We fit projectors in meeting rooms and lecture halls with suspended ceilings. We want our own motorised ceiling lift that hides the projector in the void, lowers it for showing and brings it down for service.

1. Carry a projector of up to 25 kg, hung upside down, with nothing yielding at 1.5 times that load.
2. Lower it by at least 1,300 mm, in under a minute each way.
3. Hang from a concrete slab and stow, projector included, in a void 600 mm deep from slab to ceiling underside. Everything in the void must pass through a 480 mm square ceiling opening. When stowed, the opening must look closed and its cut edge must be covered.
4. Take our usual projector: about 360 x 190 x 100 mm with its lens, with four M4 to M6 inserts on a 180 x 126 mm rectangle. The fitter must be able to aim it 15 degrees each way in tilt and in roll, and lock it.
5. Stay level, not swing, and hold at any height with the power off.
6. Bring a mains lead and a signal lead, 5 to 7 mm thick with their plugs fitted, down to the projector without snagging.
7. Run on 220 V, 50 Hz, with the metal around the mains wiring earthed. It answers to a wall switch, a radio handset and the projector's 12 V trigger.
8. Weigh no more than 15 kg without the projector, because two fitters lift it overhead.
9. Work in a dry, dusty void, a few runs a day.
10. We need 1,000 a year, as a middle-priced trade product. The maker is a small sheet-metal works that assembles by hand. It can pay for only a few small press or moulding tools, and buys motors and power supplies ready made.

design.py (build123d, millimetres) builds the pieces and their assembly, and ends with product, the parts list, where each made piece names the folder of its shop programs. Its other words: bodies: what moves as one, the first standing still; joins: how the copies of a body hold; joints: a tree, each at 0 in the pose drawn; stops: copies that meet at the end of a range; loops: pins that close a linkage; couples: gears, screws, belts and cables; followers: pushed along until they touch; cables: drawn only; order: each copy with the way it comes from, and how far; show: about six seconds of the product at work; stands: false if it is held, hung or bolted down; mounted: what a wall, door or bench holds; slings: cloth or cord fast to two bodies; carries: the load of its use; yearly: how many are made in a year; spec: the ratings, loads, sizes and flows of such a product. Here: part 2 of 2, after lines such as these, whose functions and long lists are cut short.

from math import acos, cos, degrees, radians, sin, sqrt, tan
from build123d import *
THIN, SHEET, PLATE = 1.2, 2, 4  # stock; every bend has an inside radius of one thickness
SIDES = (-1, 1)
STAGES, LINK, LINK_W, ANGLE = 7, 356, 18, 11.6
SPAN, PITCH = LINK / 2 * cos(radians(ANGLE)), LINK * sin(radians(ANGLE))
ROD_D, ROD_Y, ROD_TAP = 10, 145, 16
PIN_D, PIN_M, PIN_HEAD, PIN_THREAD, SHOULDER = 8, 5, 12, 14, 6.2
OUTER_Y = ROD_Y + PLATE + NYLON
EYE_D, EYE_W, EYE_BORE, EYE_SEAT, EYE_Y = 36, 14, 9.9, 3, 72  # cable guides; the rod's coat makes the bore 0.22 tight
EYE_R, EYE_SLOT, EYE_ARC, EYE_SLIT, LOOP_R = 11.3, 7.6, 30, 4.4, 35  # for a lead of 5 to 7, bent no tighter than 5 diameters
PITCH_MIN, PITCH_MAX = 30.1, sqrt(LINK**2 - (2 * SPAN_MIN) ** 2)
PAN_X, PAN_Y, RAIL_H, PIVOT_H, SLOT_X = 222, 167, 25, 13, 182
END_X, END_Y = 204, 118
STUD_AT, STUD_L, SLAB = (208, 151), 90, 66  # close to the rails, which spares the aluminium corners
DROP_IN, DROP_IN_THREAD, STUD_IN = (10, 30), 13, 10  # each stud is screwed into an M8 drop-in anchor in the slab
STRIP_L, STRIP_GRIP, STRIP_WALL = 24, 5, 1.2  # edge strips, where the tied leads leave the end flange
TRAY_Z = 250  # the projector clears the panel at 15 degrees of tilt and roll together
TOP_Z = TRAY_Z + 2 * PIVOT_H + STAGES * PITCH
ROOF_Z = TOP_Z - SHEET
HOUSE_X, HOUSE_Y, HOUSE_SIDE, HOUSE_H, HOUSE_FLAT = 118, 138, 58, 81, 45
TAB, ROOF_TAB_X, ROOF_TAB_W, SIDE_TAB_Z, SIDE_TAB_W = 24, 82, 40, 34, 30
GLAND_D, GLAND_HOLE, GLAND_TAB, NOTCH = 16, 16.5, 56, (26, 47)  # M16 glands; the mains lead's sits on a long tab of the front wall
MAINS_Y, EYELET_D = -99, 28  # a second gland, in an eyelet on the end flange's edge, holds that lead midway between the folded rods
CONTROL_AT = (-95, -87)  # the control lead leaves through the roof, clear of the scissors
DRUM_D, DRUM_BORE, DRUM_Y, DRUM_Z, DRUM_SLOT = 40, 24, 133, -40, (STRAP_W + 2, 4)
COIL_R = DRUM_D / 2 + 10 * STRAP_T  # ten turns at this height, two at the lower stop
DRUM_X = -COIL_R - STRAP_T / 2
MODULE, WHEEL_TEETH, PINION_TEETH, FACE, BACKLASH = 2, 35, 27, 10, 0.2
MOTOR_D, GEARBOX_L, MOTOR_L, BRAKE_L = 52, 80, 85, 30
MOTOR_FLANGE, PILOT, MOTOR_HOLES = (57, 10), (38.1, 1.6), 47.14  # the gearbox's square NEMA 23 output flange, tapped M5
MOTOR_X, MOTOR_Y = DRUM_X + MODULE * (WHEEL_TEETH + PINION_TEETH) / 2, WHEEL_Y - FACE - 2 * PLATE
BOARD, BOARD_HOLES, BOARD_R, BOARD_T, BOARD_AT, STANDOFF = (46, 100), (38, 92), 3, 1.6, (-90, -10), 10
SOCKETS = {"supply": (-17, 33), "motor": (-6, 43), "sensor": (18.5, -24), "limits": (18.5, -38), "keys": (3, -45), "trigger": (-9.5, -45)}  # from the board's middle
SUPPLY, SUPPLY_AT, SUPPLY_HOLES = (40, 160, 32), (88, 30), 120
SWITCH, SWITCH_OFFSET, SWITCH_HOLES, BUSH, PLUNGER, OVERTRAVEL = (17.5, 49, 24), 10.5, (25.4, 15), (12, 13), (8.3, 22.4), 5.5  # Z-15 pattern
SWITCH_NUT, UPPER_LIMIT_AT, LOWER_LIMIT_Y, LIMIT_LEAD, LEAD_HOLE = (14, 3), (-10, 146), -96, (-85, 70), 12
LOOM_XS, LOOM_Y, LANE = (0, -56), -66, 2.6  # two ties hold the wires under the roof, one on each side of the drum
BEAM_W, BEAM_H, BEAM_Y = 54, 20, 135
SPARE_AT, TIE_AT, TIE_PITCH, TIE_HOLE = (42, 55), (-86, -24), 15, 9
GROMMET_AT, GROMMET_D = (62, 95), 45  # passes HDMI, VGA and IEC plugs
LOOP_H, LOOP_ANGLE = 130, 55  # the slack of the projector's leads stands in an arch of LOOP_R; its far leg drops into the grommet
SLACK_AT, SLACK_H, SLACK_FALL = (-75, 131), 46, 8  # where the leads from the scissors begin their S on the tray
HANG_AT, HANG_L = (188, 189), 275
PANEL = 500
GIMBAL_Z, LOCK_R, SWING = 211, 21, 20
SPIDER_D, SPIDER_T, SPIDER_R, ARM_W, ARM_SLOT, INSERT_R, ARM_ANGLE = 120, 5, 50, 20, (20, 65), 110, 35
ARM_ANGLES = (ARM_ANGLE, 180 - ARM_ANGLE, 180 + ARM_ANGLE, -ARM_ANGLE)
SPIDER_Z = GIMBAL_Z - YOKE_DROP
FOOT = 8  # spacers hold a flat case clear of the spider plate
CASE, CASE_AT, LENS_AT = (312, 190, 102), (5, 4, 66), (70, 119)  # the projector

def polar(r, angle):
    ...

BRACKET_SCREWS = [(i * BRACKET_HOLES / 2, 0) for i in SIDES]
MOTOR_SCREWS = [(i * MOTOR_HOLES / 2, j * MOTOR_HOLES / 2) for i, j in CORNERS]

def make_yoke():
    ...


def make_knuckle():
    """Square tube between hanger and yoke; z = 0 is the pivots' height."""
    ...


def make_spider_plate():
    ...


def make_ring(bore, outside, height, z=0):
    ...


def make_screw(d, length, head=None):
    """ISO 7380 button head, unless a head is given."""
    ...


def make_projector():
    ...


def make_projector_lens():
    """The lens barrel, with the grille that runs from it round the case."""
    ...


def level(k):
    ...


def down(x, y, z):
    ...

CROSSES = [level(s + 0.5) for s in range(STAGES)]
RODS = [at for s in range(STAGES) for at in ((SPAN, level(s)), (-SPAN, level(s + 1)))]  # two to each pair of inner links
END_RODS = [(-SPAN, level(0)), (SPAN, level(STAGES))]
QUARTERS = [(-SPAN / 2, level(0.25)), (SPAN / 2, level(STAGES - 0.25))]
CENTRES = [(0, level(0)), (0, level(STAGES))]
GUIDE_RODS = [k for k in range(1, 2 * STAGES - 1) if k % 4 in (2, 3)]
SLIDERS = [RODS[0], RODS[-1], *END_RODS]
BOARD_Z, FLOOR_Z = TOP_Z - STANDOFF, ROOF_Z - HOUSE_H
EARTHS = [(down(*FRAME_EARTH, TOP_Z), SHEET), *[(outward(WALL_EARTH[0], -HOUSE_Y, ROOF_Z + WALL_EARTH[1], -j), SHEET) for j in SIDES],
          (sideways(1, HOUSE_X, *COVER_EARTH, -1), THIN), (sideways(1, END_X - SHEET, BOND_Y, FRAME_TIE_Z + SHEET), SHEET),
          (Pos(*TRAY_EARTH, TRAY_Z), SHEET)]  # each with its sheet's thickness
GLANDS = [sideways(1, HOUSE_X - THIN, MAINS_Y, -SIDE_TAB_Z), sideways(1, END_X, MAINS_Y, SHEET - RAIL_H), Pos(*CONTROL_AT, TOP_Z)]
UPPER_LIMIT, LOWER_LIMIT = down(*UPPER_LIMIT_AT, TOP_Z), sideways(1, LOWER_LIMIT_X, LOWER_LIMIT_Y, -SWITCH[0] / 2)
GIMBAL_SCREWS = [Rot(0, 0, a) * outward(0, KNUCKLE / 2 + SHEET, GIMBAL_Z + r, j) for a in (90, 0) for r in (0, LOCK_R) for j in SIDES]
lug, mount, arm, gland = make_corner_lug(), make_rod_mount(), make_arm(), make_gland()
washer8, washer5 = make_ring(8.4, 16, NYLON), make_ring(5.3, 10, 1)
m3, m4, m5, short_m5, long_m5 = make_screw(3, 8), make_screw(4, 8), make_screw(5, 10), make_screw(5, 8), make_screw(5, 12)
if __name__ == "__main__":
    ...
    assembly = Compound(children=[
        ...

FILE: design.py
        *[down(*at, TRAY_Z - SHEET) * m5 for at in BRACKET_SCREWS],  # Hanger screw
        Pos(0, 0, GIMBAL_Z) * make_knuckle(),  # Knuckle-1
        Pos(0, 0, SPIDER_Z) * make_yoke(),  # Yoke-1
        *[place * washer5 for place in GIMBAL_SCREWS],  # Knuckle washer
        *[place * Pos(0, 0, 1) * m5 for place in GIMBAL_SCREWS],  # Knuckle screw

        Pos(0, 0, SPIDER_Z - SPIDER_T) * make_spider_plate(),  # Spider plate-1
        *[Pos(*at, SPIDER_Z + SHEET) * short_m5 for at in BRACKET_SCREWS],  # Yoke screw
        *[Rot(0, 0, a) * Pos(INSERT_R, 0, SPIDER_Z) * arm for a in ARM_ANGLES],  # Arm
        *[Pos(*polar(SPIDER_R, a), SPIDER_Z + PLATE) * washer5 for a in ARM_ANGLES],  # Arm washer
        *[Pos(*polar(SPIDER_R, a), SPIDER_Z + PLATE + 1) * m5 for a in ARM_ANGLES],  # Arm screw
        *[down(*polar(INSERT_R, a), SPIDER_Z) * make_ring(6.2, 12, FOOT) for a in ARM_ANGLES],  # Projector spacer
        *[Pos(*polar(INSERT_R, a), SPIDER_Z + PLATE) * make_ring(4.3, 12, 1) for a in ARM_ANGLES],  # Projector washer
        *[Pos(*polar(INSERT_R, a), SPIDER_Z + PLATE + 1) * make_screw(4, 20) for a in ARM_ANGLES],  # Projector screw
        Pos(0, 0, 0) * make_projector(),  # Projector-1
        Pos(0, 0, 0) * make_projector_lens(),  # Projector lens-1
    ])


def first(count, *names):
    """The first copies of these pieces."""
    return [f"{name}-{k + 1}" for name in names for k in range(count)]


def pair(name, k):
    """The front and rear copy at a piece's place k, counted from 0."""
    return [f"{name}-{2 * k + 1}", f"{name}-{2 * k + 2}"]


def thread(d, pitch, start, length, male=False):
    """A thread along a piece's z."""
    return {"male": male, "d": d, "pitch": pitch, "from": start, "to": (*start[:2], start[2] + length)}


X, Y, Z = (1, 0, 0), (0, 1, 0), (0, 0, 1)
LEFT, FRONT, DOWN = (-1, 0, 0), (0, -1, 0), (0, 0, -1)
WHITE, PLASTIC, ZINC = "#d9dad0 paint", "#e4e4dc plastic", "zinc steel"
MOTOR = "planetary gear motor 52 mm with NEMA 23 output flange, 24 V 36 W, 169:1, 13 N m 19 rpm, with spring-applied brake, Hall sensor and EMC suppression (chokes and capacitors at the brushes)"
LIMIT = {"bought": "limit switch Z-15GQ-B with panel-mount plunger, 5.5 overtravel", "material": "bakelite", "finish": "black plastic", "grams": 45}
WEBBING = {"bought": "polyester webbing strap 35 x 0.8, 2030 long, with a sewn loop and a sewn-in 6 mm pin, 5 kN", "material": "fabric", "finish": "#8b8b96 fabric"}
pieces = {name: {"folder": name.lower().replace(" ", "_"), "material": material, "finish": finish} for material, finish, names in [
    ("mild steel S235", WHITE, ["Gland wall", "Idler wall", "Motor bracket", "Roof beam", "Beam", "Strap anchor", "Hanger", "Knuckle", "Yoke", "Spider plate", "Arm"]),
    ("steel DC01", WHITE, ["Cover"]),
    ("aluminium 5052-H32", WHITE, ["Top frame", "Tray", "Inner link", "Outer link", "End link", "Centring link", "Corner lug", "Closure panel", "Rod mount"]),
    ("aluminium 6061-T6", WHITE, ["Cross rod", "End rod"]),
    ("cold-heading steel C10C", WHITE, ["Pivot screw", "Pivot rivet"]),
    ("bolt steel 23MnB4", ZINC, ["Slider pin"]),
    ("steel C45", "blackened steel", ["Wheel", "Pinion"]),
    ("free-cutting steel 11SMnPb30", ZINC, ["Idler pin"]),
    ("aluminium 6061-T6", "aluminium", ["Drum"]),
    ("acetal (POM)", "black plastic", ["Strap guide", "Drum flange"]),
    ("PP", PLASTIC, ["Cable guide"]),
    ("FR4", "green plastic", ["Control board"]),
] for name in names}
pieces["Pivot rivet"]["set"] = True
for name in "Pivot screw", "Slider pin":
    pieces[name]["threads"] = [thread(PIN_M, 0.8, (0, 0, -PIN_THREAD), PIN_THREAD - 1, male=True)]
for name, half in ("Cross rod", ROD_Y), ("End rod", ROD_Y + PLATE):
    pieces[name]["threads"] = [thread(PIN_M, 0.8, (0, 0, j * half), -j * ROD_TAP) for j in SIDES]

pieces |= {name: {"bought": part, **({"finish": ZINC} if part.startswith("ISO") else {})} for part, names in {
    f"ROD M8x{STUD_L}": ["Ceiling stud"], "ISO7089 M8": ["Stud washer"], "ISO4032 M8": ["Stud nut", "Ceiling nut"],
    f"ROD M6x{HANG_L} class 8.8": ["Threaded rod"], "ISO4032 M6": ["Levelling nut", "Lock nut"], "ISO4762 M6x55": ["Strap bolt"], "ISO7040 M6": ["Strap nut"],
    "CLINCH M4": ["Cover nut"], "CLINCH M5": ["Wall nut", "Anchor nut", "Lug nut", "Hanger nut", "Pivot nut", "Bracket nut"], "CLINCH M6": ["Mount nut"],
    "ISO7380 M5x10 with thread lock": ["Anchor screw", "Lug screw", "Hanger screw", "Knuckle screw", "Arm screw"],
    "ISO7380 M5x8 with thread lock": ["Wall screw", "Yoke screw"], "ISO7380 M5x12 with thread lock": ["Motor screw", "Bracket screw"], "ISO4026 M5x6 with thread lock": ["Set screw"],
    "ISO7380 M4x8 with thread lock": ["Cover screw", "Guide screw"], "ISO7380 M3x8 with thread lock": ["Supply screw", "Board screw"], "ISO7380 M4x25 with thread lock": ["Switch screw"],
    "ISO7380 M6x12 with thread lock": ["Idler screw"], "ISO7380 M4x20": ["Projector screw"],
    "ISO7089 M5": ["Knuckle washer", "Arm washer", "Centre washer"], "NYLON M8": ["Rivet washer", "Pivot washer", "Slider washer"],
    "BEARING 6000": ["Bearing inner ring", "Bearing outer ring"], "GLAND M16": ["Cable gland"],
    f"STANDOFF M3x{STANDOFF}": ["Standoff"], "STUD M4x15": ["Earth stud"], "ISO4032 M4": ["Earth nut", "Guide nut", "Switch nut"],
}.items() for name in names}
pieces["Projector screw"]["prop"] = True

pieces |= {
    "Ceiling anchor": {"bought": "drop-in expansion anchor M8, 10 x 30", "material": "steel", "finish": ZINC, "threads": [thread(8, 1.25, (0, 0, 0), DROP_IN_THREAD)]},
    "Gland nut": {"bought": "gland lock nut M16x1.5", "material": "PA6", "finish": "grey plastic", "threads": [thread(GLAND_D, 1.5, (0, 0, 0), 5)]},
    "Earth washer": {"bought": "serrated lock washer DIN 6798 M4", "material": "spring steel", "finish": ZINC},
    "Strap spacer": {"bought": "round spacer 10 x 38 for M6", "material": "steel", "finish": ZINC},
    "Cable tie": {"bought": "cable tie 4.8 x 1.3", "material": "PA6", "finish": "black plastic", "flexible": True},
    "Edge strip": {"bought": f"clip-on edge strip for {SHEET} mm sheet, {STRIP_L} long", "material": "rubber EPDM", "finish": "#d9dad0 rubber"},
    "Grommet": {"bought": f"open grommet for a {GROMMET_D} hole", "material": "rubber", "finish": "grey rubber"},
    "Roof grommet": {"bought": f"open grommet for a {LEAD_HOLE} hole", "material": "rubber", "finish": "grey rubber"},
    "Motor": {"bought": MOTOR, "material": "steel", "finish": "black paint", "grams": 1650, "threads": [thread(5, 0.8, (*at, 0), -MOTOR_FLANGE[1]) for at in MOTOR_SCREWS]},
    "Motor shaft": {"bought": MOTOR, "material": "steel", "finish": "steel", "grams": 20},
    "Drive pin": {"bought": "spring pin ISO 8752 6 x 50", "material": "spring steel", "finish": "blackened steel", "grams": 7},
    "Circlip": {"bought": "circlip DIN 471 40 x 1.75", "material": "spring steel", "finish": "blackened steel", "flexible": True},
    "Power supply": {"bought": "slim power supply 220 V to 24 V 3 A 72 W, with fuse, overload cut-out and covered terminals", "material": "aluminium", "finish": "aluminium",
                     "grams": 190, "threads": [thread(3, 0.5, (0, j * SUPPLY_HOLES / 2, 0), 8) for j in SIDES]},
    "Upper limit switch": {**LIMIT, "threads": [thread(BUSH[0], 1, (0, 0, 0), BUSH[1], male=True)]},
    "Lower limit switch": LIMIT,  # held by its side holes; the bush's thread is unused
    "Switch plunger": {**LIMIT, "material": "steel", "finish": "steel", "grams": 5},
    "Bush nut": {"bought": "panel nut M12x1", "material": "brass", "finish": "nickel", "threads": [thread(BUSH[0], 1, (0, 0, 0), SWITCH_NUT[1])]},
    "Projector spacer": {"bought": f"round spacer 12 x {FOOT} for M6", "material": "aluminium", "finish": "black paint"},
    "Projector washer": {"bought": "large washer ISO 7093 M4", "material": "steel", "finish": ZINC},
    "Strap": {**WEBBING, "grams": 12},  # a strap and its coil are one length of webbing, drawn as two pieces
    "Strap coil": {**WEBBING, "grams": 40},
    "Projector": {"bought": "projector", "material": "ABS", "finish": "#8f8c84 plastic", "grams": 3000, "prop": True,
                  "threads": [thread(4, 0.7, (*polar(INSERT_R, a), SPIDER_Z - FOOT), -10) for a in ARM_ANGLES]},
    "Projector lens": {"bought": "projector", "material": "ABS", "finish": "#485052 plastic", "grams": 500, "prop": True},
}

bodies = {
    "frame": ["Top frame-1"],
    "pinion": first(1, "Motor shaft", "Pinion", "Set screw"),
    "drum": first(1, "Drum", "Wheel", "Drive pin") + first(2, "Strap coil", "Bearing outer ring") + first(3, "Circlip") + first(4, "Drum flange"),
    "upper plunger": ["Switch plunger-1"], "lower plunger": ["Switch plunger-2"],
    "tray": first(1, "Tray", "Grommet", "Cable tie", "Beam", "Hanger", "Closure panel") + first(2, "Strap", "Strap anchor", "Strap spacer", "Strap bolt", "Strap nut", "Hanger nut", "Hanger screw")
    + first(4, "Anchor nut", "Anchor screw", "Corner lug", "Threaded rod", "Lock nut", "Rod mount", "Mount nut") + first(8, "Lug nut", "Lug screw", "Levelling nut")
    + ["Earth stud-6", "Earth washer-6", *pair("Earth nut", 5)],
    "knuckle": ["Knuckle-1"] + first(8, "Knuckle washer", "Knuckle screw"),
    "spider": first(1, "Yoke", "Spider plate", "Projector", "Projector lens") + first(2, "Yoke screw") + first(4, "Arm", "Arm washer", "Arm screw", "Projector spacer", "Projector washer", "Projector screw"),
}
WALLS = ["Gland wall-1", "Idler wall-1"]
joins = [[nut, sheet, "press"] for nuts, sheets in [
    (first(4, "Wall nut", "Cover nut"), WALLS * 4),
    (first(4, "Anchor nut"), sorted(first(2, "Strap anchor") * 2)),
    (first(2, "Hanger nut") + first(8, "Lug nut"), ["Beam-1"] * 2 + ["Tray-1"] * 8),
    (first(4, "Mount nut", "Pivot nut"), first(4, "Rod mount", "Centring link")),
    (first(4, "Bracket nut"), ["Motor bracket-1"] * 4),
    (first(4, "Standoff") + first(6, "Earth stud"), ["Top frame-1"] * 5 + WALLS + ["Cover-1", "Top frame-1", "Tray-1"]),
    (first(2, "Bearing outer ring", "Bearing inner ring"), ["Drum-1"] * 2 + first(2, "Idler pin")),
    (["Drive pin-1"] * 2, ["Drum-1", "Wheel-1"]),
] for nut, sheet in zip(nuts, sheets)]
joins += [[mount, "Closure panel-1", "weld"] for mount in first(4, "Rod mount")]  # spot welds
joins += [[clip, "Drum-1", "snap"] for clip in first(3, "Circlip")]
joins += [[tie, sheet, "tie"] for tie, sheet in zip(first(5, "Cable tie"), ["Tray-1"] + ["Top frame-1"] * 4)]
joins += [[strip, "Top frame-1", "clamp"] for strip in first(2, "Edge strip")]
joints, loops = [], []

for s in range(STAGES):  # two inner links and two rods make one stiff frame
    body = bodies[f"inner {s}"] = pair("Inner link", s) + pair("Cross rod", s) + pair("Pivot rivet", s) + pair("Rivet washer", s)
    joins += [[rivet, link, "stake"] for rivet, link in zip(pair("Pivot rivet", s), pair("Inner link", s))]
    for k in 2 * s, 2 * s + 1:
        if RODS[k] in SLIDERS:
            body += pair("Slider pin", k % 2) + pair("Slider washer", k % 2)
        else:
            body += pair("Pivot screw", k - 1) + pair("Pivot washer", k - 1)
        joins += [[screw, f"Cross rod-{k + 1}", "glue"] for screw in body[-4:-2]]  # thread lock
        if k in GUIDE_RODS:
            body += pair("Cable guide", GUIDE_RODS.index(k))
            joins += [[eye, f"Cross rod-{k + 1}", "press"] for eye in body[-2:]]


def pivot_between(on, moves, at, y):
    """A body's first pivot is its hinge; each further one closes a loop."""
    pin = {"at": [at[0], y, at[1]], "axis": Y}
    if any(joint["moves"] == moves for joint in joints):
        loops.append({"between": [on, moves], **pin})
    else:
        joints.append({"name": moves + " pivot", "type": "hinge", "on": on, "moves": moves, **pin})


RISE, DROP = STAGES * (PITCH - PITCH_MIN), STAGES * (PITCH_MAX - PITCH)
FEED = radians(COIL_R) * PINION_TEETH / WHEEL_TEETH  # mm of strap to a degree of the motor
joints += [
    # No slide guides the tray: the scissors keep it on this line
    {"name": "lift", "type": "slide", "on": "frame", "moves": "tray", "at": [0, 0, TRAY_Z], "axis": Z, "range": [-DROP, RISE]},
    {"name": "motor", "type": "hinge", "on": "frame", "moves": "pinion", "at": [MOTOR_X, MOTOR_Y, ROOF_Z + DRUM_Z], "axis": Y, "range": [-DROP / FEED, RISE / FEED],
     "holds_by": ["Motor-1", "Motor shaft-1"]},  # its brake
    {"name": "drum", "type": "hinge", "on": "frame", "moves": "drum", "at": [DRUM_X, 0, ROOF_Z + DRUM_Z], "axis": Y},
    {"name": "upper limit", "type": "slide", "on": "frame", "moves": "upper plunger", "at": tuple(UPPER_LIMIT.position), "axis": Z, "range": [0, OVERTRAVEL]},
    {"name": "lower limit", "type": "slide", "on": "frame", "moves": "lower plunger", "at": tuple(LOWER_LIMIT.position), "axis": LEFT, "range": [0, OVERTRAVEL]},
    {"name": "roll", "type": "hinge", "on": "tray", "moves": "knuckle", "at": [0, 0, GIMBAL_Z], "axis": X, "range": [-SWING, SWING], "holds_by": ["Hanger-1", "Knuckle-1"]},
    {"name": "tilt", "type": "hinge", "on": "knuckle", "moves": "spider", "at": [0, 0, GIMBAL_Z], "axis": Y, "range": [-SWING, SWING], "holds_by": ["Yoke-1", "Knuckle-1"]},
]
for f, face in enumerate(("front", "rear")):
    y = SIDES[f] * OUTER_Y
    for e, (pan, s) in enumerate([("frame", 0), ("tray", STAGES - 1)]):
        link, short = f"outer {s} {face}", f"centring {pan} {face}"
        bodies[link] = [pair("End link", e)[f], pair("Pivot rivet", STAGES + e)[f], pair("Rivet washer", STAGES + e)[f]]
        bodies[short] = [pair("Centring link", e)[f], pair("Pivot screw", 2 * STAGES - 2 + e)[f], pair("Pivot nut", e)[f], pair("Centre washer", e)[f]]
        joins += [[bodies[link][1], bodies[link][0], "stake"], [*bodies[short][1:3], "glue"], [pair("Slider pin", 2 + e)[f], f"End rod-{e + 1}", "glue"]]  # thread lock
        pivot_between(pan, short, CENTRES[e], y)
        pivot_between(short, link, QUARTERS[e], y)
        if face == "front":  # an end rod and its pins turn freely in both end links and run in both rails; they go with the front link
            bodies[link] += [f"End rod-{e + 1}", *pair("Slider pin", 2 + e), *pair("Slider washer", 2 + e), *pair("Pivot washer", 2 * STAGES - 2 + e)]
            loops += [{"type": "slot", "between": [pan, body], "at": [x, y, z], "axis": Y, "along": X} for body, (x, z) in [(link, END_RODS[e]), (f"inner {s}", SLIDERS[e])]]
    for s in range(STAGES):
        link = f"outer {s} {face}"
        bodies.setdefault(link, [pair("Outer link", s - 1)[f]])
        if s > 0:
            pivot_between(f"inner {s - 1}", link, RODS[2 * s - 1], y)
        pivot_between(link, f"inner {s}", (0, CROSSES[s]), y)
    for s in range(1, STAGES):
        pivot_between(f"inner {s}", f"outer {s - 1} {face}", RODS[2 * s], y)


def put(copies, way=Z, travel=30):
    return {"put": copies, "from": way, "travel": travel}


def both_sides(copies, axis=Y, travel=30):
    """Every second copy comes from the negative side, the others from the positive."""
    return [put(copies[f::2], [j * v for v in axis], travel) for f, j in enumerate(SIDES)]


def group(name, start, *steps):
    return {"group": name, "steps": [{"put": start}, *steps]}


def earth(k, way):
    """A stud is pressed in from outside; washer and nuts follow from inside, with the ring lugs between the nuts."""
    return [put([f"Earth stud-{k + 1}"], [-v for v in way]), *[put([copy], way, 15) for copy in (f"Earth washer-{k + 1}", *pair("Earth nut", k))]]


def cross(s, f):
    """Two links are riveted flat under the press; an end cross takes its centring link there too."""
    way, e = (FRONT, Y)[f], s // (STAGES - 1)
    is_end = s in (0, STAGES - 1)
    layers = [pair("Rivet washer", s), pair("End link", e) if is_end else pair("Outer link", s - 1), pair("Pivot rivet", s)]
    layers += [pair("Rivet washer", STAGES + e), [f"@centring {2 * e + k}" for k in (0, 1)], pair("Pivot rivet", STAGES + e)] * is_end
    return group(f"cross {s} {f}", [pair("Inner link", s)[f]], *[put([layer[f]], way) for layer in layers])


def stage(s):
    """The next two crosses are laid in the jig and screwed to the last through two rods."""
    steps = [put([f"@cross {s} {f}" for f in (0, 1)], DOWN, 100)]
    for k, way in (2 * s - 1, LEFT), (2 * s, X):
        steps += [put([f"@rod {k}" if k in GUIDE_RODS else f"Cross rod-{k + 1}"], way, 40), put(pair("Pivot washer", k - 1), way)]
    return steps + both_sides(pair("Pivot screw", 2 * s - 2) + pair("Pivot screw", 2 * s - 1))


def rail_ends(e):
    """The rods in the frame (0) or the tray (1) go in just before their slider pins."""
    i, k = SIDES[e], 2 * STAGES - 2 + e
    ways = [[[0, 0, 36 * i], [80 * j * i, 0, 0]] for j in (1, 1, -1)]
    return [*[{"put": copies, "path": path} for copies, path in zip([[f"End rod-{e + 1}"], pair("Pivot washer", k), [f"Cross rod-{(2 * STAGES - 1) * e + 1}"]], ways)],
            put(pair("Centre washer", e), (0, 0, i), 15), *both_sides(pair("Slider washer", e) + pair("Slider washer", 2 + e) + pair("Pivot screw", k)),
            *both_sides(pair("Slider pin", e) + pair("Slider pin", 2 + e), Y, 40)]


order = [
    {"put": ["Top frame-1"]}, put(first(4, "Standoff") + ["Roof grommet-1"]), *earth(0, DOWN), *earth(4, X),
    put(["Cable gland-2"], X), put(["Gland nut-2"], LEFT), put(["Cable gland-3"]), put(["Gland nut-3"], DOWN), put(first(2, "Edge strip"), DOWN),
    put(["Control board-1"], DOWN), put(first(4, "Board screw"), DOWN),
    put(first(1, "Upper limit switch", "Switch plunger")), put(["Bush nut-1"], DOWN),
    put(["Lower limit switch-1", "Switch plunger-2"], DOWN), put(first(2, "Switch screw")), put(first(2, "Switch nut"), DOWN),
    *[group(wall, [wall], put(first(4, "Wall nut")[f::2], DOWN, 8), put([f"Cover nut-{f + 1}"], X), put([f"Cover nut-{f + 3}"], LEFT), *earth(f + 1, (Y, FRONT)[f]),
            *[put(["Cable gland-1"], X), put(["Gland nut-1"], LEFT)] * (f == 0)) for f, wall in enumerate(WALLS)],
    # Each pin is pressed into its bearing on the bench, with the inner ring on the anvil; a sleeve on the outer ring then presses both into the drum
    *[group(f"idler {k}", [f"Bearing outer ring-{k + 1}", f"Bearing inner ring-{k + 1}"], put([f"Idler pin-{k + 1}"], (FRONT, Y)[k])) for k in (0, 1)],
    group("drive", ["Drum-1"], put(["Wheel-1"], Y, 80), put(["Drive pin-1"], LEFT, 55), put(["Circlip-2"], FRONT, 60),
          *both_sides(["Drum flange-2", "Drum flange-3"], Y, 60), *both_sides(["Drum flange-1", "Drum flange-4"]), *both_sides(["Circlip-1", "Circlip-3"]),
          {"put": first(2, "Strap coil", "Strap"), "in_place": "wound"},  # each strap is fed in at the drum's open end and out through its slot
          *both_sides(["@idler 0", "@idler 1"]), *both_sides(["@" + wall for wall in WALLS], Y, 100), *both_sides(first(2, "Idler screw"))),
    put(["@drive"], DOWN, 100), put(first(4, "Wall screw")),
    group("motor", ["Motor bracket-1"], put(first(4, "Bracket nut"), DOWN), put(first(1, "Motor", "Motor shaft"), FRONT), put(first(4, "Motor screw"), Y),
          put(["Pinion-1"], Y), put(["Set screw-1"], X)),
    {"put": ["@motor"], "path": [[8, 0, 0], [0, 0, -100]]}, put(["Roof beam-1"]), put(first(4, "Bracket screw")),
    put(["Power supply-1"], DOWN, 90), put(first(2, "Supply screw")), {"put": first(5, "Cable tie")[3:], "in_place": "tied"},
    group("cover", ["Cover-1"], *earth(3, LEFT), put(first(2, "Strap guide")), put(first(4, "Guide screw"), DOWN), put(first(4, "Guide nut"))),
    put(["@cover"], DOWN, 520), put(pair("Cover screw", 0), LEFT), put(pair("Cover screw", 1), X), *both_sides(first(2, "Strap spacer"), Y, 50),
    *[group(f"rod {k}", [f"Cross rod-{k + 1}"], *both_sides(pair("Cable guide", n), Y, 90)) for n, k in enumerate(GUIDE_RODS)],
    *[group(f"centring {k}", [f"Centring link-{k + 1}"], put([f"Pivot nut-{k + 1}"], (Y, FRONT)[k % 2])) for k in range(4)],
    *[cross(s, f) for s in range(STAGES) for f in (0, 1)],
    group("scissors", ["@cross 0 0", "@cross 0 1"], *[step for s in range(1, STAGES) for step in stage(s)]),
    put(["@scissors"], DOWN, 540), *rail_ends(0),
    *[group(f"anchor {k}", [f"Strap anchor-{k + 1}"], put(pair("Anchor nut", k))) for k in (0, 1)],
    group("beam", ["Beam-1"], put(first(2, "Hanger nut"))),
    group("tray", ["Tray-1"], put(first(8, "Lug nut") + ["Grommet-1"]), *earth(5, Z), put(["@beam"]), put(["@anchor 0", "@anchor 1"]), put(first(4, "Corner lug") + ["Hanger-1"], DOWN),
          put(first(4, "Anchor screw") + first(8, "Lug screw") + first(2, "Hanger screw"), DOWN, 70)),
    put(["@tray"], DOWN, 60), *rail_ends(1),
    *both_sides(first(2, "Strap bolt"), Y, 60), *both_sides(first(2, "Strap nut"), FRONT),
    *[group(f"stud {k}", [f"Ceiling stud-{k + 1}"], put([f"Ceiling nut-{k + 1}"]), put([f"Ceiling anchor-{k + 1}"]),
            put([f"Stud nut-{2 * k + 1}"], DOWN), put([f"Stud washer-{2 * k + 1}"], DOWN)) for k in range(4)],
    put([f"@stud {k}" for k in range(4)]), put(first(8, "Stud washer")[1::2], DOWN, 45), put(first(8, "Stud nut")[1::2], DOWN, 45),
    put(["Knuckle-1"], DOWN, 60), *both_sides(first(4, "Knuckle washer"), LEFT), *both_sides(first(4, "Knuckle screw"), LEFT),
    group("spider", ["Spider plate-1"], put(["Yoke-1"] + first(4, "Arm")), put(first(4, "Arm washer")), put(first(2, "Yoke screw") + first(4, "Arm screw"), Z, 80),
          put(first(4, "Projector washer")), put(first(4, "Projector spacer"), DOWN), put(first(1, "Projector", "Projector lens"), DOWN), put(first(4, "Projector screw"))),
    put(["@spider"], DOWN, 70), *both_sides(first(8, "Knuckle washer")[4:]), *both_sides(first(8, "Knuckle screw")[4:]),
    *[group(f"mount {k}", [f"Rod mount-{k + 1}"], put([f"Mount nut-{k + 1}"], DOWN)) for k in range(4)],
    group("panel", ["Closure panel-1"], put([f"@mount {k}" for k in range(4)]), put(first(4, "Threaded rod")), put(first(4, "Lock nut"), Z, HANG_L), put(first(8, "Levelling nut")[1::2], Z, 70)),
    put(["@panel"], DOWN, 70), put(first(8, "Levelling nut")[::2], Z, 70), {"put": first(3, "Cable tie"), "in_place": "tied"},
]


def cable(d, colour, *points, on="frame"):
    """Each point is a place and a direction, and a body if it is not the cable's own."""
    return {"d": d, "finish": f"{colour} rubber", "through": [[*(body or [on]), at, way] for at, way, *body in points]}


def socket(name, pin=0):
    """The sweep up into a plug's pin on the board, counted from 0."""
    (x, y), (u, v) = SOCKETS[name], {"supply": (0, 3.96), "motor": (3.96, 0), "limits": (0, 2.5)}.get(name, (0, 0))
    x, y, z = BOARD_AT[0] + x + pin * u, BOARD_AT[1] + y + pin * v, BOARD_Z - BOARD_T - 8
    return ((x, y - 15, z - 15), Y), ((x, y, z), Z)


def terminal(k, way=Y):
    """The supply's five screws: live, neutral, earth, minus and plus."""
    return (SUPPLY_AT[0] + 7.5 * (2 - k), SUPPLY_AT[1] - SUPPLY[1] / 2, ROOF_Z - 24), way


def zigzag(j, aside=0):
    """From guide to guide. At each the lead turns in a flat loop, which twists as the stack opens; the first span hangs clear below the housing.
    A thin wire lies aside, in the closed end of each window, where the lead shuts it in."""
    points = []
    for n, k in enumerate(GUIDE_RODS):
        (x, z), i, body = RODS[k], (-1) ** k, f"inner {k // 2}"
        loop = [((x - i * LOOP_R, j * (EYE_Y - LOOP_R), z - EYE_R - aside), (i, 0, 0), body), ((x - aside, j * EYE_Y, z - EYE_R), (0, j, 0), body),
                ((x - i * LOOP_R, j * (EYE_Y + LOOP_R), z - EYE_R - aside), (-i, 0, 0), body)]
        span = ((0, j * EYE_Y, z - PITCH / 2 - EYE_R - aside - (12 if n else 28)), (-i, -0.3 * j, -0.2), f"outer {n + 1} front" if n % 2 else body)
        points += loop + [span]
    return points[1:-2]


def tray_slack(j, aside=0):
    """A flat S over the tray's floor, for the last stage's travel."""
    right, left, y, inward = SLACK_AT[0], TIE_AT[0] - 15, j * SLACK_AT[1], (0, -j, -0.4)
    r = abs(y - TIE_AT[1] - 3 * j) / 4
    turns = [(right, 0, X), (right + r, 1, inward), (right, 2, LEFT), (left, 2, LEFT), (left - r, 3, inward)]
    return [((x, y - j * k * r, TRAY_Z + SLACK_H + aside - k * SLACK_FALL), way, "tray") for x, k, way in turns]


def slack(j, aside=0):
    """A free loop outside the stack, for the first stage's travel."""
    return [((END_X + 12 + aside, j * (LOOP_R + 5), level(2) - 5), (0, -j, 0)), ((END_X + aside, j * 5, level(2) + LOOP_R - 5), (-0.4, 0, 1))]


def ring_lug(k):
    """Between the two nuts of an earth stud."""
    place, t = EARTHS[k]
    return tuple((place * Pos(0, 0, t + 4)).position)


def through_gland(k, way):
    """In at its dome and out at its thread."""
    return [(tuple((GLANDS[k] * Pos(0, 0, z)).position), way) for z in (25, -8)]


WIRE_Z = ROOF_Z - SIDE_TAB_Z

MAINS_END, CONTROL_END = ((HOUSE_X - 20, MAINS_Y, WIRE_Z), LEFT), ((*CONTROL_AT, ROOF_Z - 18), DOWN)  # both leads are fitted in the works: one with a plug, one for wall switch and trigger
MOTOR_LEAD = (MOTOR_X, MOTOR_Y - GEARBOX_L - MOTOR_L, ROOF_Z + DRUM_Z + MOTOR_D / 2), (0, 1, 0.5)


def duct(lane):
    """One of the loom's three by three lanes: under the roof above the motor, through both ties, then down past the board's end."""
    y, z = LOOM_Y + LANE * (lane % 3 - 1), ROOF_Z - LANE * (lane // 3 + 0.5)
    return [*[((x, y, z), LEFT) for x in (MOTOR_X + 12, *LOOM_XS)], ((LOOM_XS[1] - 15, y - 6, z - 15), DOWN)]

cables = [
    cable(7, "black", ((END_X + 60, MAINS_Y, TOP_Z + 10), DOWN), *through_gland(1, LEFT), *through_gland(0, LEFT), MAINS_END),
    cable(7, "black", ((CONTROL_AT[0] - 25, CONTROL_AT[1] + 25, TOP_Z + 60), (1, -1, 0)), *through_gland(2, DOWN), CONTROL_END),
    cable(2.4, "brown", MAINS_END, terminal(0)), cable(2.4, "blue", MAINS_END, terminal(1)), cable(2.4, "green", MAINS_END, (ring_lug(0), Z)),
    *[cable(2, colour, terminal(k, FRONT), *duct(3 * k - 4), *socket("supply", 4 - k)) for k, colour in ((3, "black"), (4, "red"))],
    *[cable(2.4, "white", CONTROL_END, ((BOARD_AT[0] + SOCKETS[plug][0], CONTROL_AT[1] + 16, ROOF_Z - 34), Y), socket(plug)[1]) for plug in ("keys", "trigger")],
    *[cable(1.6, colour, MOTOR_LEAD, *duct((0, 3, 6, 7)[k])[1:], *socket("motor", k)) for k, colour in enumerate(("yellow", "yellow", "red", "black"))],  # brake and motor
    cable(3, "grey", MOTOR_LEAD, *duct(4)[1:], *socket("sensor")),
    *[cable(1.6, "white", (tuple((LOWER_LIMIT * Pos(0, SWITCH_OFFSET + 8 * j, -SWITCH[2])).position), LEFT), *duct(1 + (j > 0)), *socket("limits", 2 + (j > 0))) for j in SIDES],
    *[cable(1.6, "white", (tuple((UPPER_LIMIT * Pos(0, SWITCH_OFFSET + 8 * j, -SWITCH[2])).position), Z), ((LIMIT_LEAD[0] + j, LIMIT_LEAD[1], TOP_Z), DOWN), socket("limits", j > 0)[1]) for j in SIDES],
    # The radio's aerial is screened as far as the roof; a quarter wave of stiff wire stands free above it
    cable(1.2, "black", ((*BOARD_AT, BOARD_Z - BOARD_T - 12), Y), *[((LIMIT_LEAD[0], LIMIT_LEAD[1] + 2, TOP_Z + z), Z) for z in (0, 25)], ((LIMIT_LEAD[0], -60, TOP_Z + 45), FRONT)),
    cable(2, "green", (ring_lug(0), X), terminal(2)), cable(2, "green", (ring_lug(0), FRONT), (ring_lug(1), LEFT)),
    cable(2, "green", (ring_lug(0), Y), ((SUPPLY_AT[0], -50, WIRE_Z - 8), Y), (ring_lug(3), Y)),
    cable(2, "green", (ring_lug(3), Y), ((SUPPLY_AT[0] - 10, 118, WIRE_Z), LEFT), (ring_lug(2), LEFT)),
]
for j, d in (-1, 6.5), (1, 5):  # power and signal zigzag down to the tie; the projector's own leads go on from there
    (u, v), hole = polar(LOOP_R, LOOP_ANGLE), (GROMMET_AT[0], GROMMET_AT[1] + 4 * j)
    arch = [((hole[0] - k * u, hole[1] - k * v, TRAY_Z + LOOP_H - drop), way) for k, drop, way in ((2, LOOP_R, Z), (1, 0, (u, v, 0)), (0, LOOP_R, DOWN))]
    held = [((END_X + STRIP_WALL + d / 2, j * EYE_Y, TOP_Z + z), DOWN) for z in (40, -RAIL_H)]
    tied = [((TIE_AT[0] + i * 15, TIE_AT[1] + 3 * j, TRAY_Z + 5.5), X, "tray") for i in SIDES]
    cables += [
        cable(d, "#c8c6ba", *held, *slack(j), *zigzag(j), *tray_slack(j), *tied),
        cable(d, "black", tied[1], ((-BEAM_W / 2, 3 * j - 10, TRAY_Z + BEAM_H + 12), (1, 0.7, 0.8)), *arch,
              ((*hole, TRAY_Z + 15), DOWN), ((*hole, TRAY_Z - 15), DOWN), ((CASE[0] / 2, hole[1], SPIDER_Z + 20), X, "spider"),
              ((CASE[0] / 2 + 42, 78 + 7 * j, SPIDER_Z - 15), (0, -0.5, -1), "spider"), ((CASE_AT[0] + CASE[0] / 2, 60 + 10 * j, CASE_AT[2] + 60), LEFT, "spider"), on="tray"),
    ]
cables += [cable(2.4, "green", (ring_lug(4), DOWN), *slack(-1, 6), *zigzag(-1, 5), *tray_slack(-1, 5), (ring_lug(5), (1, 0, -1), "tray"))]  # bonds the tray, beside the power lead

product = {
    "name": "Motorised ceiling scissor lift for a projector",
    "yearly": 1000,
    "pieces": pieces,
    "bodies": bodies,
    "joins": joins,
    "joints": joints,
    "loops": loops,
    "stops": [
        # In service the limit switches end the travel about 30 before these two
        {"joint": "lift", "at": RISE, "between": ["Centring link-1", "Pivot rivet-1"]},
        {"joint": "lift", "at": -DROP, "between": ["Slider pin-1", "Top frame-1"]},
        *[{"joint": "roll", "at": i * SWING, "between": ["Knuckle screw-3", "Hanger-1"]} for i in SIDES],
        *[{"joint": "tilt", "at": i * SWING, "between": ["Yoke-1", "Knuckle screw-7"]} for i in SIDES],
    ],
    "couples": [
        {"follows": "drum", "drive": "motor", "ratio": -PINION_TEETH / WHEEL_TEETH, "between": ["Wheel-1", "Pinion-1"]},
        # No closed belt: two open straps wind in coils whose radius runs from 22 to 29; it is taken as constant
        {"follows": "lift", "drive": "drum", "ratio": -radians(COIL_R), "between": ["Strap spacer-1", "Strap coil-1"], "belt": "Strap-1"},
    ],
    "followers": [{"joint": "upper limit", "between": ["Switch plunger-1", "Inner link-2"], "toward": -1},
                  {"joint": "lower limit", "between": ["Switch plunger-2", "Cross rod-1"], "toward": -1}],
    "slings": [[strap, "frame", "tray"] for strap in first(2, "Strap")],  # the upper end is pinned in the drum and only slides through the frame's guide
    "cables": cables,
    # With about 75 N of tray, panel and scissors, the payload takes 8 N m at the motor, friction included
    "spec": {"volts": 220, "watts": 85, "size": [PANEL, PANEL, None],
             "work": [{"drive": "motor", "by": "motor", "out": "lift", "travel": RISE + DROP, "newtons": 245, "rated": 13000}]},
    "carries": [{"on": first(4, "Arm"), "newtons": 245}],
    "stands": False,
    "mounted": first(4, "Ceiling anchor"),
    "show": [{"move": {"motor": -1900}, "seconds": 2}, {"move": {"motor": 690}, "seconds": 3}, {"move": {"motor": 0}, "seconds": 1}],
    "order": order,
}
